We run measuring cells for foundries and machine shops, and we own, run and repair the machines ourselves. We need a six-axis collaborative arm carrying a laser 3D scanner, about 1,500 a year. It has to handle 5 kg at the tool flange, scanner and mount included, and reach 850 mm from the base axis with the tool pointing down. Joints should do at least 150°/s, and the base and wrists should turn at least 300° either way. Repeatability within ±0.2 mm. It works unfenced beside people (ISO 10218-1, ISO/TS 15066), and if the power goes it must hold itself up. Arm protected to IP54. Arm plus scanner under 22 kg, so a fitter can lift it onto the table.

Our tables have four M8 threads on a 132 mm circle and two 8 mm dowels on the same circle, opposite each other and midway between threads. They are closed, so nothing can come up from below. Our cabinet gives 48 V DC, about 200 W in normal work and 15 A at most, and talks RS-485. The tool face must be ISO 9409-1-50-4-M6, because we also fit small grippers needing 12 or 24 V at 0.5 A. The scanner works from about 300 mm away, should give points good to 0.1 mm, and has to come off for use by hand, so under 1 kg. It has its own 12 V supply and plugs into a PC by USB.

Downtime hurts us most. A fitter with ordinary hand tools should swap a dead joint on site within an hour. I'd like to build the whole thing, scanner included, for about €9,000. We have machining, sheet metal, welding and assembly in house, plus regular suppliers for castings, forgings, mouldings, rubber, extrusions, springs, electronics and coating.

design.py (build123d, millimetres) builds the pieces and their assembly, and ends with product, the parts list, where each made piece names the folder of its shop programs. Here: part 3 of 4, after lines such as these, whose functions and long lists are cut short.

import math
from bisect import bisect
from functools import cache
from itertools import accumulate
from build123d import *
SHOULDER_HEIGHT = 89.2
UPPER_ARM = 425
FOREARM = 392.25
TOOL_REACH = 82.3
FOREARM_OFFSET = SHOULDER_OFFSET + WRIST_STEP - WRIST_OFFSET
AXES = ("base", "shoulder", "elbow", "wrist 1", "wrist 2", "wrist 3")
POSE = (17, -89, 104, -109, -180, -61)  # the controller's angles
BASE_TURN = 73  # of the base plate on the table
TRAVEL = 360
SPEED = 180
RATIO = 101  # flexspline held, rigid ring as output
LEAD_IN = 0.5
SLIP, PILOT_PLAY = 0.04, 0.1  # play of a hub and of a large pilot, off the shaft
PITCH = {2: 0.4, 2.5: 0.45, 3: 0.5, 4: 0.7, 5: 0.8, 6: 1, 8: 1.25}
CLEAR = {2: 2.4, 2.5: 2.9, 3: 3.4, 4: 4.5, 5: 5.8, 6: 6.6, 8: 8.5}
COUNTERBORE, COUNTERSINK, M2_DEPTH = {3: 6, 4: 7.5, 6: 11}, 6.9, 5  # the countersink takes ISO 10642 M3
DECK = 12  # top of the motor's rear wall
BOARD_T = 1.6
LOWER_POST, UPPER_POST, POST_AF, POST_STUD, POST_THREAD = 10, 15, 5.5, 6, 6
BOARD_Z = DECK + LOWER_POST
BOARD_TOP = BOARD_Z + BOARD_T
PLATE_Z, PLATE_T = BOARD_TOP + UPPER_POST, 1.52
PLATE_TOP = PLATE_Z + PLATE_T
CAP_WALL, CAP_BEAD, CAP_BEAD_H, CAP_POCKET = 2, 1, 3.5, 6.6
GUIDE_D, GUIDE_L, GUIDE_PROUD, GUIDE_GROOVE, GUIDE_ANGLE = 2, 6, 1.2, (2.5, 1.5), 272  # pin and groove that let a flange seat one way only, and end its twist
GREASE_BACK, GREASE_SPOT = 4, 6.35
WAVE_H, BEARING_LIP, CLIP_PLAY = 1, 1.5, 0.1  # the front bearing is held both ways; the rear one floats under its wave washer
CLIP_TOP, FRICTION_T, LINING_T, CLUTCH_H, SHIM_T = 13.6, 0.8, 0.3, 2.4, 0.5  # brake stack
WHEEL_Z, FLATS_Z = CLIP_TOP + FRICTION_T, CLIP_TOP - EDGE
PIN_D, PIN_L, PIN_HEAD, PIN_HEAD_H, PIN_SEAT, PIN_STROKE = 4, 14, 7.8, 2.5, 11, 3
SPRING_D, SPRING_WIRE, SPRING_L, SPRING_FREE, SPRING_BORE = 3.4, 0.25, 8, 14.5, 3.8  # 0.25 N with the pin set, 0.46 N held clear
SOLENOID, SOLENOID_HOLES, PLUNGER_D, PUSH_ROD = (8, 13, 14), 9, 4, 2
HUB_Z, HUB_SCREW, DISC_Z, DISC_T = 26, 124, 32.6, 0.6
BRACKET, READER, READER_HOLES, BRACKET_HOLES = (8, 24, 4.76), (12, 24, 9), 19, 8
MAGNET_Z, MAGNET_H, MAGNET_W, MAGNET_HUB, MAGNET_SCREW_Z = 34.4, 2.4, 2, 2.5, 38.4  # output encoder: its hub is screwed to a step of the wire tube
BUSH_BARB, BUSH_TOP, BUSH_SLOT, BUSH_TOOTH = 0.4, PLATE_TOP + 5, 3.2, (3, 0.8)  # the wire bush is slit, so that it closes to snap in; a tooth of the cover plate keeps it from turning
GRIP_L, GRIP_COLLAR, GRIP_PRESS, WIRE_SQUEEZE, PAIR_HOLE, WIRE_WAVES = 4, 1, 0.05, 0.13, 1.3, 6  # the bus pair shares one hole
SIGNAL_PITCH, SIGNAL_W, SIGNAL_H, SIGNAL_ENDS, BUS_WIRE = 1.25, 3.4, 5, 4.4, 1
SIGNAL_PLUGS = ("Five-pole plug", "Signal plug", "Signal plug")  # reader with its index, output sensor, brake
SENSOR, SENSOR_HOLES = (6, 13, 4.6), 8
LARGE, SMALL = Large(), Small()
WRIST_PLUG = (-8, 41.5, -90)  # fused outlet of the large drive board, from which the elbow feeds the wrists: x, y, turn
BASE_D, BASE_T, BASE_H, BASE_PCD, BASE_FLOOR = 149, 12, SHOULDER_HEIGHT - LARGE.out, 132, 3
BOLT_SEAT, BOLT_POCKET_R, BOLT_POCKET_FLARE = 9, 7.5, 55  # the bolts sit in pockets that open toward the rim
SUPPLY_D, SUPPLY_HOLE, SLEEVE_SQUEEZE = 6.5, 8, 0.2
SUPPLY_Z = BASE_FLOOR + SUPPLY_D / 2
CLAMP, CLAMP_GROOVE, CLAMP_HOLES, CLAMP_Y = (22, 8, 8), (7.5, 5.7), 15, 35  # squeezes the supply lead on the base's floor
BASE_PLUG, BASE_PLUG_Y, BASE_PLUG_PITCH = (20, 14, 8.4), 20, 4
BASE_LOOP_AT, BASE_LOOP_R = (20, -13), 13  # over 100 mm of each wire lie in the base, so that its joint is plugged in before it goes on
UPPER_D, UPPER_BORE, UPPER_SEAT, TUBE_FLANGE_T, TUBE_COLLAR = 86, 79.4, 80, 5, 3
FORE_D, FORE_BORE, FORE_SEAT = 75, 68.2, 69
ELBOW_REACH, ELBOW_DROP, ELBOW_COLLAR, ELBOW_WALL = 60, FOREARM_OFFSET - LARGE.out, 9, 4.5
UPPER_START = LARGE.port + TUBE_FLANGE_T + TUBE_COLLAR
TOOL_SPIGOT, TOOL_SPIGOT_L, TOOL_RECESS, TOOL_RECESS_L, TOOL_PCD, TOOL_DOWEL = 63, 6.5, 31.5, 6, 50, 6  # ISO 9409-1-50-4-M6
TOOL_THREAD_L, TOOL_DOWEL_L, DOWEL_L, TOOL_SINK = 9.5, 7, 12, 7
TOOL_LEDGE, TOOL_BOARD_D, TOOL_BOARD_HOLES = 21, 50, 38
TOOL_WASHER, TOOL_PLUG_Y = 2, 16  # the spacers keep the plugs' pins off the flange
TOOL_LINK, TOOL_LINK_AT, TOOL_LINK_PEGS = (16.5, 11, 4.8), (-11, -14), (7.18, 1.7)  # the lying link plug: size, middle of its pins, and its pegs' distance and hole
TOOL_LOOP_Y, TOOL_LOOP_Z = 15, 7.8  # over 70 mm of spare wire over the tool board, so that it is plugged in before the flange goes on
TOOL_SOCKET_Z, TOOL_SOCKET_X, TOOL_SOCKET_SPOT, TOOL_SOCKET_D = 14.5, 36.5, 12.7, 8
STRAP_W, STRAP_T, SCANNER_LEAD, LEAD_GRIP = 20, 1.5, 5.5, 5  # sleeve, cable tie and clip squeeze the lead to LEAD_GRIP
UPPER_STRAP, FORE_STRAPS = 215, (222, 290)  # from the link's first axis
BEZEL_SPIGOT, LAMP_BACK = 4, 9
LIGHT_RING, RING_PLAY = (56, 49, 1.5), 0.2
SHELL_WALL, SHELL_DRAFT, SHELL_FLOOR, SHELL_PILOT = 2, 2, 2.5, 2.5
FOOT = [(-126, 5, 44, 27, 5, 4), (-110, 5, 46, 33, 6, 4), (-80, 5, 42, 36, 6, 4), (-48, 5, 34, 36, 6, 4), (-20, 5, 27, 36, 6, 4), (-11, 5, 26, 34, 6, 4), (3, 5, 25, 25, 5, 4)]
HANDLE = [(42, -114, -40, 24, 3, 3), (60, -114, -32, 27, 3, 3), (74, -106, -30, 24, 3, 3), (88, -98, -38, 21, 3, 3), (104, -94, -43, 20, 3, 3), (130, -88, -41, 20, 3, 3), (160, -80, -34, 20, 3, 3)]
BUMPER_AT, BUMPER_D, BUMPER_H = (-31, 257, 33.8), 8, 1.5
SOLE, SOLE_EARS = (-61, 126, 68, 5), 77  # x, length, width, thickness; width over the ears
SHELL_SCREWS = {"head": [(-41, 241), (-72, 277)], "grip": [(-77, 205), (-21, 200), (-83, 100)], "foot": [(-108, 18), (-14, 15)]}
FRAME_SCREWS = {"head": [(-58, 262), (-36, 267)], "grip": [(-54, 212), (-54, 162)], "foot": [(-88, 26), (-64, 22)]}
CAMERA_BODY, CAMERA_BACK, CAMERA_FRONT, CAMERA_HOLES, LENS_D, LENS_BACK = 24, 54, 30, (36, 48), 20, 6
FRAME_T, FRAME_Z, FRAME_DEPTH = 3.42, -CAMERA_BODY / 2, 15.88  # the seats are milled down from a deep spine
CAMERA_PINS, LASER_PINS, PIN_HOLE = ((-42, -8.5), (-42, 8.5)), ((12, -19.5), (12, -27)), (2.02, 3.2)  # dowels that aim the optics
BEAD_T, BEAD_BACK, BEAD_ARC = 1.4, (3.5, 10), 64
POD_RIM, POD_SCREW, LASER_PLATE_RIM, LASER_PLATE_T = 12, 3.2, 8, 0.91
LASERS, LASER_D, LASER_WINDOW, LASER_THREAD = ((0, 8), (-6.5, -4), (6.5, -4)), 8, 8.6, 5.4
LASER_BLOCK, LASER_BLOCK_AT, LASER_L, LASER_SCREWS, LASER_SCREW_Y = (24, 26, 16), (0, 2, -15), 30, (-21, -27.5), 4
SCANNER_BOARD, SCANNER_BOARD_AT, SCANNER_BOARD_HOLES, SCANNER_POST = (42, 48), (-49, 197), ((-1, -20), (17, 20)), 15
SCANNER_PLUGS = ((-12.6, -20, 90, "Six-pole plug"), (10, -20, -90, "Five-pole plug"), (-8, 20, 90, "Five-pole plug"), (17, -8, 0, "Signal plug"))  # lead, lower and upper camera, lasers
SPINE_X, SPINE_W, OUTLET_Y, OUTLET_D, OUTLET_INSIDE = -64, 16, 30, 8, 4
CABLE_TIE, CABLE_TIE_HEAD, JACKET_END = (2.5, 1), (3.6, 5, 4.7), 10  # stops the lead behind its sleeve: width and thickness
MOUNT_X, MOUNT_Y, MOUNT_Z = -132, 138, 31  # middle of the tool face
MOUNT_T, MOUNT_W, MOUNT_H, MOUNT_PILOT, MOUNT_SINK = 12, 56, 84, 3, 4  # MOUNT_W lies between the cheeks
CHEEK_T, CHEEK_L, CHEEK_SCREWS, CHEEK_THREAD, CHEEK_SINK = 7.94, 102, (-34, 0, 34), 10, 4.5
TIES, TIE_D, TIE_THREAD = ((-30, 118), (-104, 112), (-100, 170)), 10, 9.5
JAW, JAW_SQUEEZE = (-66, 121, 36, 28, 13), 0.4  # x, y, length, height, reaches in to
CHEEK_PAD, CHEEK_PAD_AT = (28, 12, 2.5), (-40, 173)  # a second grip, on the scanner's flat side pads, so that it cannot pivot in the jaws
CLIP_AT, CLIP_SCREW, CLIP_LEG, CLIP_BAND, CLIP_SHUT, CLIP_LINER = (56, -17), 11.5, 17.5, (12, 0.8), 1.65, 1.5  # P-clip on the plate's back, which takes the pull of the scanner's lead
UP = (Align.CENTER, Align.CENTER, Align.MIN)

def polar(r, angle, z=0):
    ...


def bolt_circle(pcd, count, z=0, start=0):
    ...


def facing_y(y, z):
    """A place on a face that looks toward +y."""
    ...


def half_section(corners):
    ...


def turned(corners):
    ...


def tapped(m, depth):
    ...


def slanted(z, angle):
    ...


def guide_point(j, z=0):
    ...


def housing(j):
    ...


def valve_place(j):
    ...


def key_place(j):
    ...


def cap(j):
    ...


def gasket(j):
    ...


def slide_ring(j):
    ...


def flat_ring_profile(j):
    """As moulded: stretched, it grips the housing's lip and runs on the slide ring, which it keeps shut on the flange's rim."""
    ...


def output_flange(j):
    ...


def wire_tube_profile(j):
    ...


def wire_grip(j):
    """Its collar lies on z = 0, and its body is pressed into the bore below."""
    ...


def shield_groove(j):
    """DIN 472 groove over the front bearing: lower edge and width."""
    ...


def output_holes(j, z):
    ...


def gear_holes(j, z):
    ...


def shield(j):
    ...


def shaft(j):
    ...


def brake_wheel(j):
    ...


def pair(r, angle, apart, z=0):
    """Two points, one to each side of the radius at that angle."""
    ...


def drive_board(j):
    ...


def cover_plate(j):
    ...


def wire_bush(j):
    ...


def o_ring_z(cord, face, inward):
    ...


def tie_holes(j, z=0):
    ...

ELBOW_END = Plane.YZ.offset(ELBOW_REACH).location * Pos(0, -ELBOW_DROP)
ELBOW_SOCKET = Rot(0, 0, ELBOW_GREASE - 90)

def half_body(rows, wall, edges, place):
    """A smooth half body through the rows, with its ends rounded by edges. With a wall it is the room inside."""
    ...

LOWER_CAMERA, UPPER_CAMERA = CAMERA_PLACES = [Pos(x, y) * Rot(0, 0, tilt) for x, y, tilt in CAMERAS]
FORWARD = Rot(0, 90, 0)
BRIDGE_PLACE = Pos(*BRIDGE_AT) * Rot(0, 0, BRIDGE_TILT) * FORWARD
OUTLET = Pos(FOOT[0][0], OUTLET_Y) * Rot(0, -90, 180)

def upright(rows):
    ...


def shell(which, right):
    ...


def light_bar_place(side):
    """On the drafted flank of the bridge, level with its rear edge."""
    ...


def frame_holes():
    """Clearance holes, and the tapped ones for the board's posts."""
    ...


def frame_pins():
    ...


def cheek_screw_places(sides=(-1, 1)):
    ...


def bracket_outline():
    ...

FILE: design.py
def make_bracket_plate():
    pilot = (TOOL_RECESS - SLIP) / 2
    with BuildPart() as plate:  # z = 0 lies on the tool face, ISO 9409-1-50-4-M6
        extrude(bracket_outline(), amount=MOUNT_T)
        add(turned([(0, -MOUNT_PILOT), (pilot, -MOUNT_PILOT, LEAD_IN), (pilot, 0), (0, 0)]))
        with Locations(*bolt_circle(TOOL_PCD, 4, MOUNT_T, 45)):
            CounterBoreHole(CLEAR[6] / 2, COUNTERBORE[6] / 2, MOUNT_SINK)
        with Locations((0, TOOL_PCD / 2)):
            Cylinder(TOOL_DOWEL / 2, TOOL_DOWEL_L, align=UP, mode=Mode.SUBTRACT)
        with Locations(*[Location(p, (180, 0, 0)) for p in cheek_screw_places()]):
            CounterBoreHole(CLEAR[4] / 2, COUNTERBORE[4] / 2, CHEEK_SINK)
        with Locations((CLIP_AT[0] - CLIP_SCREW, CLIP_AT[1], MOUNT_T)):
            Hole(2.5)
    return plate.part


CLIP = Pos(*CLIP_AT) * Rot(0, 180, 0)
CLIP_AXIS = LEAD_GRIP / 2 + CLIP_LINER + CLIP_BAND[1]


def make_clip_band():
    width, t = CLIP_BAND
    with BuildPart() as band:
        Box(CLIP_LEG, width, CLIP_SHUT, align=(Align.MIN, Align.CENTER, Align.MIN))
        fillet(band.edges().filter_by(Axis.Z).group_by(Axis.X)[-1], 0.4 * width)
        with Locations((CLIP_SCREW, 0)):
            Hole(2.65)
        with Locations(facing_y(0, CLIP_AXIS)):
            Cylinder(CLIP_AXIS, width)
            Cylinder(CLIP_AXIS - t, width, mode=Mode.SUBTRACT)
        with Locations((CLIP_LEG / 2, 0, CLIP_SHUT / 2)):  # between the two legs
            Box(CLIP_LEG, width, CLIP_SHUT - 2 * t, mode=Mode.SUBTRACT)
    return band.part


def make_clip_liner():
    half, bore = CLIP_BAND[0] / 2, LEAD_GRIP / 2
    lip = [(bore + CLIP_LINER, half), (CLIP_AXIS, half), (CLIP_AXIS, half + 1.2), (bore, half + 1.2)]
    return turned([*((r, -z) for r, z in lip[::-1]), *lip])


def make_bracket_cheek():
    with BuildPart() as cheek:  # it stands on the plate at x = 0
        with BuildSketch() as outline:
            with Locations((CHEEK_L / 2, 0)):
                Rectangle(CHEEK_L, MOUNT_H)
            fillet(outline.vertices().group_by(Axis.X)[-1], 12)
            fillet(outline.vertices().group_by(Axis.X)[0], 3)
            with Locations((CHEEK_L / 2 + 8, 16)):
                SlotOverall(56, 24, mode=Mode.SUBTRACT)
            with Locations(*[(x - MOUNT_X - MOUNT_T, y - MOUNT_Y) for x, y in TIES]):
                Circle(CLEAR[5] / 2, mode=Mode.SUBTRACT)
        extrude(amount=CHEEK_T)
        with Locations(*[Location((0, y, CHEEK_T / 2), (0, -90, 0)) for y in CHEEK_SCREWS]):
            add(tapped(4, CHEEK_THREAD), mode=Mode.SUBTRACT)
    return cheek.part


def bracket_tie_profile():
    return [(0, 0), (TIE_D / 2, 0, LEAD_IN), (TIE_D / 2, MOUNT_W, LEAD_IN), (0, MOUNT_W)]


def make_bracket_tie():
    with BuildPart() as tie:
        revolve(half_section(bracket_tie_profile()), Axis.Z)
        with Locations((0, 0, MOUNT_W), Rot(180, 0, 0)):
            add(tapped(5, TIE_THREAD), mode=Mode.SUBTRACT)
    return tie.part


def make_cheek_pad():
    with BuildPart() as pad:
        with BuildSketch():
            RectangleRounded(*CHEEK_PAD[:2], 3)
        extrude(amount=CHEEK_PAD[2])
    return pad.part


def jaw_block():
    x, y, length, height, inner = JAW
    with BuildPart() as block:
        with BuildSketch(Plane.XY.offset(inner)):
            with Locations((x, y)):
                RectangleRounded(length, height, 4)
        extrude(amount=MOUNT_W / 2 - inner, taper=2)
    return block.part


def jaw_hollow():
    return half_body(upright(HANDLE), 0, (0, 0), Pos(0, 0, -JAW_SQUEEZE) * Rot(0, 0, 90))


def jaw(right):
    with BuildPart() as pad:
        add(jaw_block())
        add(jaw_hollow(), mode=Mode.SUBTRACT)
        if not right:
            mirror(about=Plane.XY, mode=Mode.REPLACE)
    return pad.part


# ================================================================ the made pieces that come in two sizes or hands
def make_large_housing():
    return housing(LARGE)


def make_large_cap():
    return cap(LARGE)


def make_large_gasket():
    return gasket(LARGE)


def make_large_output_flange():
    return output_flange(LARGE)


def make_large_wire_tube():
    return turned(wire_tube_profile(LARGE))


def make_large_bearing_shield():
    return shield(LARGE)


def make_large_motor_shaft():
    return shaft(LARGE)


def make_large_brake_wheel():
    return brake_wheel(LARGE)


def make_large_drive_board():
    return drive_board(LARGE)


def make_large_cover_plate():
    return cover_plate(LARGE)


def make_large_slide_ring():
    return slide_ring(LARGE)


def make_large_flat_ring():
    return turned(flat_ring_profile(LARGE))


def make_large_wire_bush():
    return wire_bush(LARGE)


def make_large_wire_grip():
    return wire_grip(LARGE)


def make_small_housing():
    return housing(SMALL)


def make_small_cap():
    return cap(SMALL)


def make_small_gasket():
    return gasket(SMALL)


def make_small_output_flange():
    return output_flange(SMALL)


def make_small_wire_tube():
    return turned(wire_tube_profile(SMALL))


def make_small_bearing_shield():
    return shield(SMALL)


def make_small_motor_shaft():
    return shaft(SMALL)


def make_small_brake_wheel():
    return brake_wheel(SMALL)


def make_small_drive_board():
    return drive_board(SMALL)


def make_small_cover_plate():
    return cover_plate(SMALL)


def make_small_slide_ring():
    return slide_ring(SMALL)


def make_small_flat_ring():
    return turned(flat_ring_profile(SMALL))


def make_small_wire_bush():
    return wire_bush(SMALL)


def make_small_wire_grip():
    return wire_grip(SMALL)


def make_left_head_shell():
    return shell("head", False)


def make_left_grip_shell():
    return shell("grip", False)


def make_left_foot_shell():
    return shell("foot", False)


def make_left_jaw():
    return jaw(False)


def make_right_head_shell():
    return shell("head", True)


def make_right_grip_shell():
    return shell("grip", True)


def make_right_foot_shell():
    return shell("foot", True)


def make_right_jaw():
    return jaw(True)


# ================================================================ where the modules stand
def next_output(j):
    """The origin of the module whose output is screwed to this one's port."""
    return Plane.YZ.offset(j.port + j.out).location


BASE = Rot(0, 0, BASE_TURN)
O1 = BASE * Pos(0, 0, SHOULDER_HEIGHT)
H1 = O1 * Rot(0, 0, POSE[0])
O2 = H1 * next_output(LARGE)
H2 = O2 * Rot(0, 0, 180 + POSE[1])
H3 = H2 * Pos(UPPER_ARM, 0, 0) * Rot(0, 0, 180)
O3 = H3 * Rot(0, 0, 180 + POSE[2])
H4 = O3 * Pos(FOREARM, 0, -FOREARM_OFFSET) * Rot(0, 180, 0)
O4 = H4 * Rot(0, 0, 180 - POSE[3])
H5 = O4 * next_output(SMALL).inverse()
O5 = H5 * Rot(0, 0, 270 - POSE[4])
H6 = O5 * next_output(SMALL).inverse()
O6 = H6 * Rot(0, 0, -POSE[5])
HOUSINGS, OUTPUTS, SIZES = (H1, H2, H3, H4, H5, H6), (O1, O2, O3 * ELBOW_SOCKET, O4, O5, O6), (LARGE,) * 3 + (SMALL,) * 3
FOREARM_END = H4 * next_output(SMALL)
TOOL = O6 * Pos(0, 0, -SMALL.out)
TOOL_BOARD = TOOL * Pos(0, 0, TOOL_WASHER + BOARD_T - TOOL_LEDGE)
MOUNT = O6 * Pos(0, 0, -TOOL_REACH) * Rot(0, 180, 0)
SCANNER = MOUNT * FORWARD.inverse() * Pos(-MOUNT_X, -MOUNT_Y, -MOUNT_Z)


# ================================================================ copies, joins and order of assembly
# Every screw, set screw and standoff in metal goes in with medium thread locker, which no join lists
# The screws through the caps and the scanner's bridge have a dry nylon patch instead, since the liquid cracks PC-ABS.
LINKS = ("base", "shoulder", "upper arm", "forearm", "wrist 1", "wrist 2", "tool")
CASE_LINKS, OUTPUT_LINKS = [LINKS[k] for k in (1, 2, 2, 3, 4, 5)], [LINKS[k] for k in (0, 1, 3, 4, 5, 6)]
FLIP, ABOVE, BELOW, AHEAD, BEHIND = Rot(180, 0, 0), (0, 0, 1), (0, 0, -1), (1, 0, 0), (-1, 0, 0)
places, bodies = {}, {link: [] for link in LINKS}
joins, joints, couples, followers, drives, springs, stops, cables = [], [], [], [], [], [], [], []


def spot(frame, *point):
    return [round(v, 3) for v in (frame * Pos(*point)).position]


def way(frame, direction):
    return [round(v, 6) for v in ((frame * Pos(*direction)).position - frame.position).normalized()]


def one(piece, body, place):
    places.setdefault(piece, []).append(place)
    bodies.setdefault(body, []).append(f"{piece}-{len(places[piece])}")
    return bodies[body][-1]


def several(piece, body, frame, points, turn=Location()):
    return [one(piece, body, frame * Pos(*p) * turn) for p in points]


def put(what, frame, side, travel):
    return {"put": [what] if isinstance(what, str) else what, "from": way(frame, side), "travel": travel}


def sidle(copy, frame, *moves):
    """A step whose way in has several straight moves, listed from its place outward."""
    return {"put": [copy], "path": [[travel * v for v in way(frame, side)] for side, travel in moves]}


def group(name, steps, frame, side, travel):
    return [{"group": name, "steps": steps}, put("@" + name, frame, side, travel)]


def fit(piece, body, place, travel=25):
    """A step for one copy that comes in along its own axis."""
    return put(one(piece, body, place), place, ABOVE, travel)


def last(piece):
    return f"{piece}-{len(places[piece])}"


def build_reducer(k):
    """The wave generator goes into the flexspline at its toothed end, which gives to the oval; the brim's end does not."""
    j, h, o, case, out = SIZES[k], HOUSINGS[k], OUTPUTS[k], CASE_LINKS[k], OUTPUT_LINKS[k]
    n = j.name
    under, over = (fit(f"{n} brim O-ring", case, h * Pos(0, 0, o_ring_z(j.brim_ring[1], z, -1))) for z in (j.brim_z, j.shield_z))
    return [{"put": [one(f"{n} gear outer ring", case, h), one(f"{n} gear rigid ring", out, o), one(f"{n} output seal", out, o)]}, under, fit(f"{n} flexspline", case, h, 35),
            put(one(f"{n} wave generator", f"{AXES[k]} rotor", h * Rot(0, 0, HUB_SCREW)), h, BELOW, 30), over]


def build_rotor(k):
    """The shaft is pressed into the reducer from the brim's side, while the wave generator's hub stands on the anvil."""
    j, h, case, spin = SIZES[k], HOUSINGS[k], CASE_LINKS[k], f"{AXES[k]} rotor"
    n, reducer = j.name, build_reducer(k)
    spindle, magnets = one(f"{n} motor shaft", spin, h * Rot(0, 0, HUB_SCREW)), one(f"{n} rotor", spin, h)
    front, rear = ([one(f"{n} bearing inner ring", spin, h * Pos(0, 0, z)), one(f"{n} bearing outer ring", case, h * Pos(0, 0, z))] for z in (j.front_bearing, j.rear_bearing))
    joins.extend([[magnets, spindle, "glue"], [last(f"{n} wave generator"), spindle, "press"], [front[0], spindle, "press"], [rear[0], spindle, "press"]])
    fixed = [{"put": [one(f"{n} bearing shield", case, h)]}, put(front, h, ABOVE, 20), fit(f"{n} bore circlip", case, h * Pos(0, 0, shield_groove(j)[0]))]
    return [{"put": [spindle]}, put(magnets, h, BELOW, 70), put(rear, h, ABOVE, 40), *group(f"{AXES[k]} front bearing", fixed, h, BELOW, 45), *group(f"{AXES[k]} reducer", reducer, h, BELOW, 40),
            fit(f"{n} bearing spring", case, h * Pos(0, 0, j.rear_bearing + j.bearing_w), 30)]


def build_output(k):
    j, h, o, case, out = SIZES[k], HOUSINGS[k], OUTPUTS[k], CASE_LINKS[k], OUTPUT_LINKS[k]
    n = j.name
    flange, tube, valve = one(f"{n} output flange", out, o), one(f"{n} wire tube", out, o), one("Grease valve", out, o * valve_place(j))
    grip, lip = one(f"{n} wire grip", out, h * Pos(0, 0, j.pilot_face) * Rot(0, 180, 0)), one(f"{n} shaft seal", out, o * Pos(0, 0, j.seal_z))
    joins.extend([[tube, flange, "glue"], [grip, tube, "press"], [lip, flange, "press"], [valve, flange, "press"]])
    on_flange = [{"put": [flange]}, put(valve, o, (0, 1, 0), 25), key_pin(j, o, out, flange), put(lip, h, ABOVE, 15), put(tube, h, ABOVE, 15), put(grip, h, BELOW, 15)]
    return [put(several(f"Screw M{j.screw}x{j.gear_screw_l}", case, h, gear_holes(j, j.race_z), FLIP), h, BELOW, 55),
            put(one(f"{n} flange O-ring", out, o * Pos(0, 0, o_ring_z(j.face_ring[1], j.gear_face, 1))), h, BELOW, 15), *group(f"{AXES[k]} output", on_flange, h, BELOW, 125),
            put(several(f"Screw M{j.screw}x{j.out_screw_l}", out, o, output_holes(j, j.hub_face), FLIP), h, BELOW, 20)]

def build_brake(k):
    j, h, case, spin = SIZES[k], HOUSINGS[k], CASE_LINKS[k], f"{AXES[k]} rotor"
    seat, turn = h * Pos(*polar(j.pin_r, j.pin_angle, PIN_SEAT)), h * Rot(0, 0, j.pin_angle)
    steps = [fit("Brake spring", case, seat * Pos(0, 0, -PIN_L - SPRING_L), 70), fit("Brake pin", f"{AXES[k]} brake", seat, 70)]
    springs.append({"copy": last("Brake spring"), "from": [case, spot(seat, 0, 0, -PIN_L - SPRING_L)], "to": [f"{AXES[k]} brake", spot(seat, 0, 0, -PIN_L)]})
    keyed, between = h * Rot(0, 0, HUB_SCREW), turn * Rot(0, 0, 180 / j.spokes)
    stack = (("circlip", keyed * Pos(0, 0, CLIP_TOP - j.clip_t)), ("friction disc", keyed * Pos(0, 0, CLIP_TOP)), ("brake wheel", between * Pos(0, 0, WHEEL_Z)),
             ("friction disc", keyed * Pos(0, 0, j.spring_z) * FLIP), ("brake washer", keyed * Pos(0, 0, j.spring_z)), ("shim", keyed * Pos(0, 0, j.upper_clip - SHIM_T)),
             ("circlip", keyed * Pos(0, 0, j.upper_clip)))
    return steps + [put(one(f"{j.name} {piece}", f"{AXES[k]} clutch" if piece == "brake wheel" else spin, place), h, ABOVE, 60) for piece, place in stack]


def plug_place(x, y, turn):
    return Pos(x, y, BOARD_TOP) * Rot(0, 0, turn)


def signal_places(j):
    return [plug_place(*row) for row in j.signal_plugs]


def build_electrics(k):
    j, h, case, spin = SIZES[k], HOUSINGS[k], CASE_LINKS[k], f"{AXES[k]} rotor"
    n, top = j.name, h * Pos(0, 0, BOARD_TOP)
    coil, reader = top * Rot(0, 0, j.pin_angle) * Pos(j.pin_r, 0), top * Rot(0, 0, 180) * Pos(j.reader_r, 0)

    def posts(lengths, z):
        return put([one(f"Standoff {length}", case, h * Rot(0, 0, a) * Pos(j.post_r, 0, z)) for a, length in zip(j.post_angles, lengths)], h, ABOVE, 65)

    board = one(f"{n} drive board", case, h * Pos(0, 0, BOARD_Z))
    plugs = [*several(f"{n} link plug", case, top, pair(j.plug_x, 0, 2 * j.plug_y)), *several("Bus plug", case, top, pair(j.plug_x, 0, 2 * j.bus_y)), one(f"{n} motor plug", case, top * Pos(j.plug_x, 0)),
             *(one(piece, case, h * p) for piece, p in zip(SIGNAL_PLUGS, signal_places(j)))]
    if j is LARGE:
        plugs.append(one("Small link plug", case, h * plug_place(*WRIST_PLUG)))
    on_board = [{"put": [board]}, put(plugs, h, ABOVE, 20), put([one("Solenoid", case, coil), one("Solenoid plunger", f"{AXES[k]} plunger", coil)], h, ABOVE, 30), fit("Reader bracket", case, reader),
                put(several("Screw M2x6", case, h, pair(j.pin_r, j.pin_angle, SOLENOID_HOLES, BOARD_Z) + pair(j.reader_r, 180, BRACKET_HOLES, BOARD_Z), FLIP), h, BELOW, 20)]
    plate, bush, magnet = one(f"{n} cover plate", case, h * Pos(0, 0, PLATE_Z)), one(f"{n} wire bush", case, h), one(f"{n} magnet ring", OUTPUT_LINKS[k], h * Rot(0, 0, HUB_SCREW))
    on_plate = [{"put": [plate]}, put(bush, h, ABOVE, 10), put(one("Output sensor", case, h * Rot(0, 0, 90) * Pos(j.sensor_r, 0, PLATE_Z)), h, BELOW, 10),
                put(several("Screw M2x6", case, h, pair(j.sensor_r, 90, SENSOR_HOLES, PLATE_TOP)), h, ABOVE, 12), fit(f"{n} wire grip", case, h * Pos(0, 0, BUSH_TOP), 10)]
    joins.extend([*([p, board, "solder"] for p in plugs), [bush, plate, "snap"], [last(f"{n} wire grip"), bush, "press"]])
    return [posts([LOWER_POST] * 4, DECK), *group(f"{AXES[k]} board", on_board, h, ABOVE, 65),
            fit(f"{n} code wheel", spin, h, 45), fit("Set screw", spin, h * Rot(0, 0, HUB_SCREW) * Pos(j.flats / 2 + 4, 0, HUB_Z + 3.5) * FORWARD, 60),
            sidle(one("Encoder reader", case, reader * Pos(0, 0, BRACKET[2])), h, (BEHIND, 4), (ABOVE, 45)),
            put(several("Screw M2x6", case, reader, pair(0, 0, READER_HOLES, BRACKET[2] + 2)), h, ABOVE, 45), put(magnet, h, ABOVE, 35),
            fit("Ring screw", OUTPUT_LINKS[k], h * Rot(0, 0, HUB_SCREW) * Pos(j.tube_end / 2 + 2, 0, MAGNET_SCREW_Z) * FORWARD, 60),
            posts([UPPER_POST] * 4, BOARD_TOP), *group(f"{AXES[k]} cover", on_plate, h, ABOVE, 35), posts(j.cap_posts, PLATE_TOP)]


def build_module(k):
    j, h, case, out, axis = SIZES[k], HOUSINGS[k], CASE_LINKS[k], OUTPUT_LINKS[k], AXES[k]
    n = j.name
    shell_, stack = one(f"{n} housing", case, h), one(f"{n} stator", case, h)
    joins.append([stack, shell_, "glue"])
    steps = [{"put": [shell_]}, put([stack, one(f"{n} windings", case, h)], h, BELOW, 75), *group(f"{axis} rotor", build_rotor(k), h, BELOW, 105),
             *build_output(k), *build_brake(k), *build_electrics(k), guide_pin(j, h * Plane.YZ.offset(j.port).location, case, shell_)]
    line = {"at": spot(h, 0, 0, 0), "axis": way(h, ABOVE if j is LARGE else BELOW)}
    # The range is the controller's, and there are no stops: shoulder and elbow bring the arm against the table or itself sooner, so the user sets limits there
    joints.insert(k, {"name": axis, "type": "hinge", "on": LINKS[k], "moves": LINKS[k + 1], **line, "range": [-TRAVEL - POSE[k], TRAVEL - POSE[k]]})
    joints.append({"name": f"{axis} rotor", "type": "hinge", "on": case, "moves": f"{axis} rotor", **line})
    joints.append({"name": f"{axis} clutch", "type": "hinge", "on": f"{axis} rotor", "moves": f"{axis} clutch", **line, "holds_by": [last(f"{n} friction disc"), last(f"{n} brake wheel")]})
    stroke = {"type": "slide", "on": case, "at": spot(h, *polar(j.pin_r, j.pin_angle, PIN_SEAT)), "axis": way(h, ABOVE), "range": [0, PIN_STROKE]}
    # The solenoid holds its plunger down only while it has current; without, the brake spring lifts pin and plunger
    joints.append({"name": f"{axis} plunger", "moves": f"{axis} plunger", **stroke, "holds_by": [last("Solenoid"), last("Solenoid plunger")]})
    joints.append({"name": f"{axis} brake", "moves": f"{axis} brake", **stroke})
    followers.append({"joint": f"{axis} brake", "between": [last("Brake pin"), last("Solenoid plunger")], "toward": 1})
    stops.append({"joint": f"{axis} plunger", "at": PIN_STROKE, "between": [last("Solenoid plunger"), last("Solenoid")]})
    couples.append({"follows": f"{axis} rotor", "drive": axis, "ratio": RATIO if out == LINKS[k + 1] else -RATIO, "between": [last(f"{n} wave generator"), last(f"{n} gear rigid ring" if out == LINKS[k + 1] else f"{n} flexspline")], "unit": True})
    # Rated is the gear's figure at 2,000 rpm of the motor, and peak the joint's limit.
    drives.append({"joint": axis, "by": [stack, last(f"{n} rotor")], "rated": j.rated, "peak": j.peak, "speed": SPEED, "brake": True})
    return steps


def tie_screws(j, body, output):
    return put(several(f"{j.name} connection screw", body, output, tie_holes(j, j.rim_top)), output, ABOVE, 20)


def guide_pin(j, face, body, socket):
    pin = one("Guide pin", body, face * Pos(guide_point(j, GUIDE_PROUD - GUIDE_L)))
    joins.append([pin, socket, "press"])
    return put(pin, face, ABOVE, 10)


def grease_screws():
    """Each goes home only when its connection has been twisted until the guide pin stops it."""
    faces = [(LARGE, "base", BASE * Pos(0, 0, BASE_H)), (LARGE, "forearm", OUTPUTS[2] * Pos(0, 0, -LARGE.out)), (SMALL, "tool", TOOL),
             *((j, case, h * Plane.YZ.offset(j.port).location) for j, case, h in zip(SIZES, CASE_LINKS, HOUSINGS))]
    return [fit(f"{j.name} grease screw", body, face * facing_y(j.port_r - LEAD_IN, -GREASE_BACK)) for j, body, face in faces]


def bayonet(name, steps, j, output, side):
    """A group that is pushed over the connection screws, or they into it, and twisted home. The screws are then tightened through the seam: M4 to 2.4 N m, M3 to 1."""
    return [{"group": name, "steps": steps}, {**put("@" + name, output, side, 30), "turn": {"at": spot(output, 0, 0, 0), "axis": way(output, side), "angle": -j.twist}}]


def key_pin(j, frame, body, flange):
    step = fit("Key pin", body, frame * key_place(j), 10)
    joins.append([last("Key pin"), flange, "press"])
    return step


def seam_rings(j, output, turning, body, lip):
    """While the screws are tightened, the slide ring waits spread on the neighbour's neck, and the endless flat ring stretched on its housing."""
    slide, flat = one(f"{j.name} slide ring", turning, output), one(f"{j.name} flat ring", body, output)
    joins.append([flat, lip, "press"])
    return [{"put": [copy], "in_place": "opened"} for copy in (slide, flat)]


def close_module(k):
    j, h, case, number = SIZES[k], HOUSINGS[k], CASE_LINKS[k], k % 3 + 1
    heads = [polar(j.post_r, a, z + CAP_WALL) for a, z in zip(j.post_angles, j.cap_seats)]
    return [*seam_rings(j, OUTPUTS[k], OUTPUT_LINKS[k], case, f"{j.name} housing-{number}"),
            put(one(f"{j.name} gasket", case, h * slanted(j.rim_z, j.slant).location), h, ABOVE, 60), fit(f"{j.name} cap", case, h, 60), put(several("Cap screw", case, h, heads), h, ABOVE, 20)]


def build_base():
    sunk = COUNTERSINK / 2 - 1.12 * 3
    bolts = several("Base bolt", "base", BASE, bolt_circle(BASE_PCD, 4, BOLT_SEAT, 45))
    joins.extend([["Supply sleeve-1", "Base plate-1", "press"], ["Base plug-1", "Base plate-1", "glue"]])
    joins.extend([bolt, "Base plate-1", "rests"] for bolt in bolts)  # they are screwed into the table with 20 N m and clamp the plate
    return [{"put": [one("Base plate", "base", BASE)]}, fit("Supply sleeve", "base", BASE * facing_y(BASE_D / 2, SUPPLY_Z)), fit("Base plug", "base", BASE * Pos(0, BASE_PLUG_Y, BASE_FLOOR)),
            fit("Cable clamp", "base", BASE * Pos(0, CLAMP_Y, BASE_FLOOR)), put(several("Clamp screw", "base", BASE, pair(CLAMP_Y, 90, CLAMP_HOLES, sunk), FLIP), BASE, BELOW, 15),
            guide_pin(LARGE, BASE * Pos(0, 0, BASE_H), "base", "Base plate-1"), put(bolts, BASE, ABOVE, 40)]


def build_upper_arm():
    body, ends = "upper arm", [h * Plane.YZ.offset(LARGE.port).location for h in (H2, H3)]
    tube, flanges = one("Upper arm tube", body, H2 * Plane.YZ.offset(UPPER_START).location), [one("Tube flange", body, end) for end in ends]
    joins.extend([flange, tube, "glue"] for flange in flanges)  # bonded in a jig that sets the two axes parallel
    lower, upper = ([sidle(one("Screw M4x12", body, end * Pos(p)), end, (ABOVE, 16), ((*p[:2], 0), 120)) for p in tie_holes(LARGE, TUBE_FLANGE_T)] for end in ends)
    return [*group("upper tube", [{"put": [tube]}, *(put(flange, end, BELOW, 40) for flange, end in zip(flanges, ends))], H2, AHEAD, 30), *lower,
            *group("elbow joint", build_module(2), H2, AHEAD, 30), *upper]


def build_forearm():
    body, bend = "forearm", O3 * Pos(0, 0, -LARGE.out)
    steps = [{"put": [one("Elbow bend", body, bend)]}, guide_pin(LARGE, bend * ELBOW_SOCKET, body, "Elbow bend-1"),
             fit("Forearm tube", body, bend * ELBOW_END, 40), put(one("Forearm end", body, FOREARM_END), FOREARM_END, BELOW, 40),
             key_pin(SMALL, FOREARM_END, body, "Forearm end-1"), tie_screws(LARGE, body, O3)]
    joins.extend([["Elbow bend-1", "Forearm tube-1", "glue"], ["Forearm end-1", "Forearm tube-1", "glue"]])  # bonded in a jig that sets the two axes parallel
    return steps


def build_tool_flange():
    body, board = "tool", TOOL * Pos(0, 0, TOOL_WASHER - TOOL_LEDGE)
    flange, card = one("Tool flange", body, TOOL), one("Tool board", body, board)
    plugs = [one("Tool link plug", body, board * Pos(*TOOL_LINK_AT, BOARD_T)), one("Tool plug", body, board * Pos(0, TOOL_PLUG_Y, BOARD_T) * Rot(0, 0, 90))]
    steps = [{"put": [flange]}, fit("Tool socket", body, TOOL * facing_y(TOOL_SOCKET_X, -TOOL_SOCKET_Z)), guide_pin(SMALL, TOOL, body, flange),
             put(several("Nylon washer", body, board, bolt_circle(TOOL_BOARD_HOLES, 2, -TOOL_WASHER)), TOOL, ABOVE, 30),
             *group("tool board", [{"put": [card]}, put(plugs, TOOL, ABOVE, 10)], TOOL, ABOVE, 30),
             put(several("Screw M2x8", body, board, bolt_circle(TOOL_BOARD_HOLES, 2, BOARD_T)), TOOL, ABOVE, 30), tie_screws(SMALL, body, O6)]
    joins.extend([["Tool socket-1", flange, "press"], *([p, card, "solder"] for p in plugs)])
    return steps


def scanner_plug_places():
    return [Pos(SCANNER_BOARD_AT[0] + x, SCANNER_BOARD_AT[1] + y, FRAME_Z + SCANNER_POST + BOARD_T) * Rot(0, 0, turn) for x, y, turn, _ in SCANNER_PLUGS]


def build_scanner():
    body, s, pod, back = "tool", SCANNER, SCANNER * BRIDGE_PLACE, FRAME_Z - FRAME_T
    clear, posts = frame_holes()
    faces = [s * camera * FORWARD for camera in CAMERA_PLACES]

    def at(points, z):
        return [(x, y, z) for x, y in points]

    def left_shell(which):
        return [put(one(f"Left {which} shell", body, s), s, BELOW, 50), put(several("Shell screw", body, s, at(FRAME_SCREWS[which], FRAME_Z)), s, ABOVE, 40)]

    block, lasers = one("Laser block", body, pod), several("Laser", body, pod, at(LASERS, -2))
    card, plugs = one("Scanner board", body, s * Pos(*SCANNER_BOARD_AT, FRAME_Z + SCANNER_POST)), [one(row[3], body, s * p) for row, p in zip(SCANNER_PLUGS, scanner_plug_places())]
    pins = [one(pin, body, s * camera * Pos(*p, back)) for camera in CAMERA_PLACES for pin, p in zip(("Guide pin", "Diamond pin"), CAMERA_PINS)]
    pins += several("Guide pin", body, s, at(frame_pins()[len(pins):], back))
    joins.extend([*([laser, block, "glue"] for laser in lasers), *([pin, "Optical frame-1", "press"] for pin in pins), *([p, card, "solder"] for p in plugs)])
    steps = [{"put": [one("Optical frame", body, s * Pos(0, 0, back))]}, put(pins, s, ABOVE, 20), put([one("Camera", body, s * camera) for camera in CAMERA_PLACES], s, ABOVE, 20),
             *group("lasers", [{"put": [block]}, put(lasers, pod, ABOVE, 35)], s, ABOVE, 30), put(several("Button screw M3x8", body, s, at(clear, back), FLIP), s, BELOW, 15)]
    steps += left_shell("head") + left_shell("foot")
    for k, face in enumerate(faces):
        bezel = one("Camera bezel", body, face)
        steps += group(f"bezel {k + 1}", [{"put": [bezel]}, fit("LED ring", body, face), fit("Light ring", body, face * Pos(0, 0, -LIGHT_RING[2]))], face, ABOVE, 40)
        steps.append(fit("Camera filter", body, face * Pos(0, 0, -LENS_BACK)))
        joins.extend([[last("LED ring"), bezel, "glue"], [last("Light ring"), bezel, "glue"], [last("Camera filter"), f"Camera-{k + 1}", "glue"], [bezel, f"Left {('foot', 'head')[k]} shell-1", "glue"]])
    steps += [*left_shell("grip"), put(one("Scanner sleeve", body, s * OUTLET), s, ABOVE, 30),
              {"put": [one("Cable tie", body, s * OUTLET * Pos(0, 0, -OUTLET_INSIDE - CABLE_TIE_HEAD[2] / 2))], "in_place": "tied"}]
    steps += [put(several("Standoff M2", body, s, at(posts, FRAME_Z)), s, ABOVE, 30), *group("scanner board", [{"put": [card]}, put(plugs, s, ABOVE, 10)], s, ABOVE, 30),
              put(several("Screw M2x4", body, s, at(posts, FRAME_Z + SCANNER_POST + BOARD_T)), s, ABOVE, 30)]
    for which in ("head", "foot", "grip"):
        steps += [put(one(f"Right {which} shell", body, s), s, ABOVE, 50), put(several("Shell screw", body, s, at(SHELL_SCREWS[which], SHELL_FLOOR)), s, ABOVE, 50)]
    steps += [fit("Bridge spacer", body, pod * Pos(0, 0, LASER_BLOCK_AT[2])), fit("Scanner bridge", body, pod, 40), fit("Screw M2x16", body, pod * Pos(0, 0, -POD_SCREW)), fit("Laser plate", body, pod * Pos(0, 0, -1)),
              fit("Scanner sole", body, s * Pos(SOLE[0], SOLE[3] + 0.2) * Rot(90, 0, 0))]
    # Laser plate and sole are self-adhesive, and peel off for service.
    joins.extend([["Laser plate-1", "Scanner bridge-1", "glue"], ["Scanner sole-1", "Left foot shell-1", "glue"], ["Scanner sole-1", "Right foot shell-1", "glue"]])
    for k, face in enumerate(faces):
        steps.append({"put": [one("Bridge bead", body, face * Rot(0, 0, 90 - 180 * k - BEAD_ARC / 2))], "in_place": "poured"})
        joins.extend([last("Bridge bead"), other, "glue"] for other in ("Scanner bridge-1", f"Camera bezel-{k + 1}"))
    for side, hand in ((-1, "Left"), (1, "Right")):
        steps += [fit("Light bar", body, pod * light_bar_place(side)), fit("Bumper", body, s * Pos(*BUMPER_AT[:2], side * BUMPER_AT[2]) * Rot(90 - 90 * side, 0, 0))]
        joins.extend([[last("Light bar"), "Scanner bridge-1", "glue"], [last("Bumper"), f"{hand} head shell-1", "glue"]])
    return steps


def build_bracket():
    """The tie screws draw the left cheek shut on the scanner's handle. That cheek stands clear of the tool flange, and comes off to free the scanner."""
    body, s = "tool", SCANNER
    plate, pin = one("Bracket plate", body, MOUNT), one("Dowel", body, MOUNT * Pos(0, TOOL_PCD / 2, TOOL_DOWEL_L - LEAD_IN - DOWEL_L))
    joins.append([pin, plate, "press"])

    def cheek(hand, side, travel):
        wall, pad = one("Bracket cheek", body, s * Pos(MOUNT_X + MOUNT_T, MOUNT_Y, (side * (MOUNT_W + CHEEK_T) - CHEEK_T) / 2)), one(f"{hand} jaw", body, s)
        upper = one("Cheek pad", body, s * Pos(*CHEEK_PAD_AT, side * MOUNT_W / 2) * Rot(90 + 90 * side, 0, 0))
        joins.extend([[pad, wall, "glue"], [upper, wall, "glue"]])
        return group(f"{hand.lower()} cheek", [{"put": [wall]}, put([pad, upper], s, (0, 0, -side), 10)], s, (0, 0, side), travel)

    def foot_screws(side):
        return put(several("Screw M4x16", body, MOUNT * Pos(0, 0, CHEEK_SINK), cheek_screw_places([-side]), FLIP), MOUNT, BELOW, 25)

    def side_screws(side):
        return put(several("Button screw M5x16", body, s, [(x, y, side * (MOUNT_W / 2 + CHEEK_T)) for x, y in TIES], Rot(90 - 90 * side, 0, 0)), s, (0, 0, side), 20)

    cradle = [{"put": [plate]}, put(pin, MOUNT, BELOW, 20), *cheek("Right", 1, 20), foot_screws(1)]
    clip = [one("Clip band", body, MOUNT * CLIP), one("Clip liner", body, MOUNT * CLIP * facing_y(0, CLIP_AXIS))]
    return [*group("bracket", cradle, MOUNT, ABOVE, 90), put(several("Screw M6x16", body, MOUNT, bolt_circle(TOOL_PCD, 4, MOUNT_T - MOUNT_SINK, 45)), MOUNT, ABOVE, 20),
            put(several("Bracket tie", body, s, [(x, y, -MOUNT_W / 2) for x, y in TIES]), s, BELOW, 20), side_screws(1),
            *group("scanner", build_scanner(), s, BELOW, 90), *cheek("Left", -1, 40), side_screws(-1), foot_screws(-1),
            put(clip, MOUNT, AHEAD, 40), fit("Button screw M5x10", body, MOUNT * CLIP * Pos(CLIP_SCREW, 0, CLIP_SHUT))]


STRAPS = [("upper arm", "Upper arm strap", "Upper arm tube-1", UPPER_D, H2 * Plane.YZ.offset(UPPER_STRAP).location * Rot(0, 0, 180)),
          *(("forearm", "Forearm strap", "Forearm tube-1", FORE_D, O3 * Pos(0, 0, -FOREARM_OFFSET) * Plane.YZ.offset(x).location * Rot(0, 0, 180)) for x in FORE_STRAPS)]


def build_arm():
    order = build_base()
    for k in (0, 1):
        order += [tie_screws(LARGE, OUTPUT_LINKS[k], OUTPUTS[k]), *bayonet(f"{AXES[k]} joint", build_module(k), LARGE, OUTPUTS[k], ABOVE)]
    order += [*build_upper_arm(), *bayonet("forearm", build_forearm(), LARGE, O3, BELOW)]
    for k, flange in ((3, FOREARM_END), (4, O4), (5, O5)):
        order += bayonet(f"{AXES[k]} joint", [*build_module(k), tie_screws(SMALL, CASE_LINKS[k], flange)], SMALL, flange, BELOW)
    order += [*bayonet("tool flange", build_tool_flange(), SMALL, O6, BELOW), *grease_screws(), *seam_rings(SMALL, FOREARM_END, "forearm", "forearm", "Forearm end-1")]
    for k in range(6):
        order += close_module(k)
    order += build_bracket()
    for body, piece, tube, _, place in STRAPS:
        order.append({"put": [one(piece, body, place)], "in_place": "wound"})
        joins.append([last(piece), tube, "tie"])
    return order


# ================================================================ wiring
LINK_WIRES = ("red plastic", "black plastic", "white plastic", "black plastic")  # two twisted pairs: 48 V and 0 V, and the thinner bus A and B


def pass_at(body, frame, point, direction):
    return [body, spot(frame, *point), way(frame, direction)]


def backward(points):
    return [[body, at, [-v for v in direction]] for body, at, direction in points[::-1]]


def lay(j, w, fed):
    """Where a wire passes the grips of a module; its size is that of the module that it feeds."""
    return polar(j.grip_r, j.power_holes[fed.wire][w])[:2] if w < 2 else ((w - 2.5) * PAIR_HOLE / 2, j.grip_r)


def gauge(j, w):
    return j.wire if w < 2 else BUS_WIRE


def contact(j, w, side):
    """Where a wire leaves its plug: the power pair a link plug, the bus pair a bus plug."""
    y, pitch, height = (j.plug_y, j.plug_pitch, j.plug_h) if w < 2 else (j.bus_y, SIGNAL_PITCH, SIGNAL_H)
    return Vector(j.plug_x, side * y + (w % 2 - 0.5) * pitch, BOARD_TOP + height)


def tube_run(k, w):
    """From the grip in the output flange, in slack waves up the wire tube, through the grip in the bush and over into the plug."""
    j, h, case, out, elbow = SIZES[k], HOUSINGS[k], CASE_LINKS[k], OUTPUT_LINKS[k], AXES[k] == "elbow"
    (x, y), pin = lay(j, w, SMALL if elbow else j), contact(j, w, 1)
    if elbow and w < 2:
        pin = (plug_place(*WRIST_PLUG) * Pos(0, (w - 0.5) * SMALL.plug_pitch, SMALL.plug_h)).position
    low, high = j.pilot_face + GRIP_L, BUSH_TOP - GRIP_L
    waves = [(x + (-1) ** n * j.wire_wave, y, low + (n + 1) * (high - low) / (WIRE_WAVES + 1)) for n in range(WIRE_WAVES)]
    reach, bend, top = Vector(pin.X - x, pin.Y - y).normalized(), 3.8 * j.wire, max(BUSH_TOP + GRIP_COLLAR, pin.Z + 1)
    crest = [Vector(x, y, top + bend) + reach * bend, Vector(pin.X, pin.Y, top + bend) - reach * bend]
    return [*(pass_at(out, h, (x, y, z), ABOVE) for z in (j.pilot_face - GRIP_COLLAR, low)), *(pass_at(case, h, p, ABOVE) for p in (*waves, (x, y, high), (x, y, top))),
            *(pass_at(case, h, p, reach) for p in crest), pass_at(case, h, (pin.X, pin.Y, top), BELOW), pass_at(case, h, pin, BELOW)]


def base_loop(w):
    """From the base plug once round over the floor, each pair on its own side, and up into the base joint's grip."""
    d, (out, lean) = gauge(LARGE, w), (-1, 90) if w < 2 else (1, 150)
    mouth, hole = (BASE_PLUG_PITCH * (w - 1.5), BASE_PLUG_Y - BASE_PLUG[1] / 2, SUPPLY_Z), (BASE.inverse() * Pos(*tube_run(0, w)[0][1])).position
    middle, r, bend = Vector(out * BASE_LOOP_AT[0], BASE_LOOP_AT[1], SUPPLY_Z), BASE_LOOP_R + 1.1 * d * (w in (0, 3)), 3.5 * d
    turn = [(middle + Vector(polar(r, 90 - out * angle)), polar(out, -out * angle)) for angle in (0, 100, 200)]
    return [pass_at("base", BASE, *p) for p in ((mouth, (0, -1, 0)), *turn, (hole - Vector(polar(bend, lean, bend)), polar(1, lean)))]


def tool_loop(w):
    """From wrist 3's grip once round over the tool board, and down into its plug."""
    side, bend = w - 1.5, 3.8 * SMALL.wire
    start = (TOOL_BOARD.inverse() * Pos(*tube_run(5, w)[0][1])).position
    mouth = Vector(TOOL_LINK_AT[0] + TOOL_LINK[0] - 1, TOOL_LINK_AT[1] - side * SMALL.plug_pitch, TOOL_LINK[2] / 2)
    low, y = start - Vector(bend, 0, bend), TOOL_LOOP_Y + 1.1 * side * SMALL.wire

    def half_turn(a, b, out):
        return [(a, (out, 0, 0)), ((a + b) / 2 + Vector(out * abs(b.Y - a.Y) / 2, 0), b - a), (b, (-out, 0, 0))]

    run = half_turn(low, Vector(low.X, y, TOOL_LOOP_Z), -1) + half_turn(Vector(mouth.X, y, TOOL_LOOP_Z), mouth, 1)
    return [pass_at("tool", TOOL_BOARD, *p) for p in run]


def port_run(k, w):
    """From the plug, over the board's edge and down to the middle of the port."""
    j, h, case = SIZES[k], HOUSINGS[k], CASE_LINKS[k]
    pin = contact(j, w, -1)
    over = Vector(polar(6.6 * j.wire, 25))
    drop = pin + over
    low = (drop.X - j.wire, 0.3 * drop.Y, 4.5 * j.wire)
    return [pass_at(case, h, pin, ABOVE), pass_at(case, h, pin + over / 2 + Vector(0, 0, over.length / 2), over), pass_at(case, h, drop, BELOW), pass_at(case, h, low, (0, -0.7 * drop.Y, low[2] - drop.Z))]


def wire(d, finish, points):
    cables.append({"d": d, "finish": finish, "through": points})


def wire_module(k):
    j, h, case = SIZES[k], HOUSINGS[k], CASE_LINKS[k]
    d, low, top = j.wire, j.stack_top + 2.4, BOARD_TOP + j.plug_h
    bend = 3.3 * d
    rise = j.plug_x + 2 * bend
    for side, colour in zip((-1, 0, 1), ("yellow", "green", "blue")):
        y = side * j.plug_pitch
        run = [((j.stator_d / 2 - 1.6, 1.05 * d * side, low), AHEAD), ((rise, 1.05 * d * side, low + rise - j.stator_d / 2 + 1.6), ABOVE), ((rise, y, top), ABOVE), ((rise - bend, y, top + bend), BEHIND), ((j.plug_x, y, top), BELOW)]
        wire(d, f"{colour} plastic", [pass_at(case, h, *p) for p in run])
    coil = Rot(0, 0, j.pin_angle) * Pos(j.pin_r, SOLENOID[1] / 2, BOARD_TOP + 10)
    sources = [(Vector(-j.reader_r - 5, 0, BOARD_TOP + 12), BEHIND) if j is LARGE else (Vector(-j.reader_r - 3, 6.5, BOARD_TOP + 12), (0, 1, 0)),
               (Vector(-SENSOR[1] / 2, j.sensor_r, PLATE_Z - 2), BEHIND), (coil.position, way(coil, (0, 1, 0)))]
    for source, place in zip(sources, signal_places(j)):
        wire(1.2, "grey plastic", [pass_at(case, h, *source), pass_at(case, h * place, (0, 0, SIGNAL_H), BELOW)])


def wire_arm():
    supply = [((0, BASE_PLUG_Y + BASE_PLUG[1] / 2, SUPPLY_Z), (0, 1, 0)), ((0, BASE_D / 2 + 26, SUPPLY_Z), (0, 1, 0)), ((14, BASE_D / 2 + 105, SUPPLY_D / 2 + 0.2), (0.4, 1, 0))]
    wire(SUPPLY_D, "grey rubber", [pass_at("base", BASE, *p) for p in supply])
    for w, finish in enumerate(LINK_WIRES):
        side = w - 1.5

        def port_mouth(k, out):
            return [pass_at(CASE_LINKS[k], HOUSINGS[k], (SIZES[k].port + reach, 1.1 * side * SIZES[k].wire, 0), (out, 0, 0)) for reach in (-3, 20)][::out]

        bend = [pass_at("forearm", O3, (ELBOW_REACH - 10, 1.1 * side * SMALL.wire, -FOREARM_OFFSET), AHEAD)]
        for run in (base_loop(w) + tube_run(0, w), port_run(0, w) + tube_run(1, w), port_run(1, w) + port_mouth(1, 1) + port_mouth(2, -1) + backward(port_run(2, w))):
            wire(gauge(LARGE, w), finish, run)
        for k, middle in ((2, bend + port_mouth(3, -1)), (3, []), (4, [])):
            wire(gauge(SMALL, w), finish, backward(tube_run(k, w)) + middle + backward(port_run(k + 1, w)))
        wire(gauge(SMALL, w), finish, backward(tube_run(5, w)) + tool_loop(w))
    for k in range(6):
        wire_module(k)
    wire(2, "grey plastic", [pass_at("tool", TOOL_BOARD, (0, TOOL_PLUG_Y + 1, 2.9), (0, 1, 0)), pass_at("tool", TOOL, (0, TOOL_SOCKET_X - 8, -TOOL_SOCKET_Z), (0, 1, 0))])


def wire_scanner():
    s, pod = SCANNER, SCANNER * BRIDGE_PLACE
    feed, lower, upper, lasers = (pass_at("tool", s * p, (0, 0, SIGNAL_H), BELOW) for p in scanner_plug_places())

    def inside(*run):
        return [pass_at("tool", s, *p) for p in run]

    tails = [pass_at("tool", s * camera, (-CAMERA_BACK, 0, 5), BEHIND) for camera in CAMERA_PLACES]
    wire(2, "black plastic", [tails[0], *inside(((SPINE_X + 2, 64, 4), (0, 1, 0)), ((SPINE_X + 4, 135, 6), (0, 1, 0)), ((-42, 169, 16), (0.3, 1, 0))), lower])
    wire(2, "black plastic", [tails[1], *inside(((-46, 266, 5), (-1, -0.3, 0)), ((SPINE_X + 3, 248, 7), (0, -1, 0.2)), ((-58, 224, 16), (0.1, -1, 0))), upper])
    wire(2.6, "black plastic", [*inside(((FOOT[0][0] + JACKET_END, OUTLET_Y, 0), AHEAD), ((SPINE_X - 4, 64, 6), (0, 1, 0)), ((SPINE_X - 1, 140, 10), (0, 1, 0.2)), ((-61, 169, 17.5), (0, 1, 0))), feed])
    for x, y in LASERS:
        wire(1, "red plastic", [pass_at("tool", pod, (x, y, -2 - LASER_L), BELOW), *inside(((-33 + x / 5, 168, 11), (0, 0.5, 1)), ((-32 + x / 5, 184, 15), (0, 1, 0))), lasers])
    for camera in CAMERA_PLACES:
        wire(1, "red plastic", [pass_at("tool", s * camera, (-x, 9.5, 9.5), BEHIND) for x in (LAMP_BACK, CAMERA_FRONT)])
    held = [[pass_at(body, place, (d / 2 + SCANNER_LEAD / 2 + 0.3, 0, z), BELOW) for z in (STRAP_W, -STRAP_W)] for body, _, _, d, place in STRAPS]
    # The loop from the clip to the first strap lets any one wrist make a full turn, or all three half a turn together; for more the user takes off that strap.
    loop = [((-128, 22, -260), (0.3, -0.1, -1)), ((-92, -8, -320), (0.8, -0.6, 0)), ((-48, -40, -270), (0.5, -0.2, 1)), ((-3, -53, -160), (0.4, -0.05, 1)), ((40, -54, -55), (0.4, 0.1, 1))]
    wire(SCANNER_LEAD, "black rubber", [
        *(pass_at("tool", s * OUTLET, (0, 0, z), ABOVE) for z in (-JACKET_END, 20)), pass_at("tool", MOUNT, (40, -83, -40), (0.35, 1, 0)),
        *(pass_at("tool", MOUNT * CLIP, (0, y, CLIP_AXIS), (0, 1, 0)) for y in (-8, 8)), pass_at("tool", MOUNT, (CLIP_AT[0] + 6, 18, -36), (0.2, 0.1, -1)),
        *(pass_at("forearm", H4, *p) for p in loop), held[2][0], held[1][1],
        pass_at("forearm", O3, (75, -26, -FOREARM_OFFSET - 40), (-1, 0.25, -0.15)), pass_at("upper arm", H2, (UPPER_ARM - 70, -32, -120), (-1, -0.25, 0.7)), *held[0],
        pass_at("upper arm", H2, (135, -22, 54), (-1, 1, 0.6)), pass_at("upper arm", H2, (40, 55, 75), (-1, 0.3, 0.1)), ["base", [120, 270, SCANNER_LEAD / 2 + 0.2], [0.8, 0.6, 0]]])


# ================================================================ what each piece is
ALUMINIUM, CASTING, GREY, BLUE, SCANNER_GREY = "aluminium 6061-T6", "aluminium A356", "#727374 paint", "#8db6da plastic", "#62626a plastic"
pieces = {}


def made(name, material, finish, **more):
    pieces[name] = {"folder": name.lower().replace(" ", "_"), "material": material, "finish": finish, **more}


def bought(name, what, material, finish, grams, **more):
    pieces[name] = {"bought": what, "material": material, "finish": finish, "grams": grams, **more}


def thread(m, start, length, along=BELOW, male=False):
    return {"male": male, "d": m, "pitch": PITCH[m], "from": list(start), "to": list(Vector(start) + Vector(along) * length)}

def list_module(j):
    n, m = j.name, j.screw
    for piece, material, finish in (("housing", CASTING, GREY), ("cap", "PC-ABS", BLUE), ("gasket", "foam", "black foam"), ("flat ring", "rubber NBR", "black rubber"),
                                    ("output flange", "aluminium 7075-T6", "aluminium"), ("wire tube", ALUMINIUM, "aluminium"), ("bearing shield", ALUMINIUM, "aluminium"), ("motor shaft", "alloy steel 42CrMo4", "steel"),
                                    ("brake wheel", "spring steel", "blackened steel"), ("drive board", "FR4", "green plastic"), ("cover plate", "aluminium 5052-H32", "aluminium"), ("wire bush", "acetal (POM)", "black plastic"),
                                    ("wire grip", "rubber NBR", "black rubber")):
        made(f"{n} {piece}", material, finish)
    made(f"{n} slide ring", "PTFE", "white plastic", flexible=True)
    gear = f"strain wave reducer, hollow hat type {j.gear} with sealed crossed roller bearing, 100 to 1, {j.rated} N m"
    outer, hat, rigid, cam = j.gear_grams
    bought(f"{n} gear outer ring", gear, "bearing steel", "steel", outer)
    bought(f"{n} flexspline", gear, "alloy steel", "grey steel", hat)
    bought(f"{n} gear rigid ring", gear, "bearing steel", "steel", rigid, threads=[thread(m, p, j.rigid_h - 1, ABOVE) for p in output_holes(j, j.gear_face)])
    bought(f"{n} wave generator", gear, "alloy steel", "steel", cam)
    bought(f"{n} output seal", gear, "rubber NBR", "black rubber", j.rigid_d / 40)
    bought(f"{n} shaft seal", "rotary lip seal {} x {} x {}, type G, for grease".format(*j.seal), "rubber NBR", "green rubber", j.seal[0] / 15)
    for piece, size in (("flange O-ring", "ORING {}x{}".format(*j.face_ring)), ("brim O-ring", "ORING {}x{}".format(*j.brim_ring))):
        pieces[f"{n} {piece}"] = {"bought": size, "material": "rubber NBR"}
    pieces[f"{n} grease screw"] = {"bought": f"ISO4762 M3x{j.grease_l}", "finish": "zinc steel"}
    motor = f"frameless torque motor {j.stator_d} x {j.stack}, 48 V, {j.motor_nm} N m, wound for {j.nm_per_amp} N m/A and {j.motor_rpm} rpm"
    bought(f"{n} stator", motor, "laminated silicon steel", "grey steel", j.motor_grams[0])
    bought(f"{n} windings", motor, "copper, potted", "copper", j.motor_grams[1])
    bought(f"{n} rotor", motor, "steel ring with neodymium magnets", "nickel", j.motor_grams[2])
    pieces[f"{n} bearing inner ring"] = pieces[f"{n} bearing outer ring"] = {"bought": f"BEARING {j.bearing}"}  # the 2RS kind, whose seals keep the gear's grease from the motor
    bought(f"{n} bearing spring", f"wave spring washer for {j.bearing_d} mm bore, 2 high, 40 N at {WAVE_H}", "spring steel", "steel", round(j.bearing_d * j.wave_t / 25, 2), flexible=True)
    bought(f"{n} brake washer", f"nested wave spring {j.spring_d} x {j.shaft_d}, {j.spring_free} high, {j.spring_newtons} N at {CLUTCH_H}", "spring steel", "steel", round(j.spring_d * j.spring_t / 14, 1), flexible=True)
    bought(f"{n} shim", f"shim ring DIN 988 {j.shaft_d} x {j.shim_d} x {SHIM_T}", "steel", "steel", round(j.shim_d**2 / 660, 1))
    bought(f"{n} circlip", f"shaft circlip DIN 471 {j.shaft_d} x {j.clip_t}", "spring steel", "blackened steel", j.clip_t, flexible=True)
    bought(f"{n} bore circlip", f"bore circlip DIN 472 {j.bearing_d} x {j.bore_clip[0]}", "spring steel", "blackened steel", j.bearing_d / 11, flexible=True)
    bought(f"{n} friction disc", f"slip clutch disc {j.lining_d} x {j.shaft_d} x {FRICTION_T} with two flats, lined on one side, friction 0.3 to 0.4 dry", "steel", "bronze", j.lining_d / 16)
    bought(f"{n} code wheel", f"optical code wheel {j.disc_d} with index and hub, bore {j.end_d}", "aluminium", "aluminium", j.disc_d / 6, threads=[thread(3, polar(j.end_d / 2 + 3.5, HUB_SCREW, HUB_Z + 3.5), 3.5, polar(-1, HUB_SCREW))])
    bought(f"{n} magnet ring", f"two-track pole ring on a hub, bore {j.tube_end}", "aluminium", "dark grey plastic", round(j.tube_end / 5, 1), threads=[thread(2, (j.magnet_hub / 2, 0, MAGNET_SCREW_Z), MAGNET_HUB, BEHIND)])
    bought(f"{n} link plug", f"keyed wire-to-board connector, {j.plug_series} single row, 2 poles, pitch {j.plug_pitch}, {j.plug_amps} A", "PA66", "white plastic", j.plug_pitch)
    bought(f"{n} motor plug", f"keyed wire-to-board connector, {j.plug_series} single row, 3 poles, pitch {j.plug_pitch}, {j.plug_amps} A", "PA66", "#e8e0c0 plastic", j.plug_pitch)
    bought(f"{n} connection screw", f"hexagon screw M{m} x {j.tie_l} with captive washer", "stainless steel", "stainless steel", m * m / 9, threads=[thread(m, (0, 0, 0), j.tie_l - j.washer[1], male=True)])
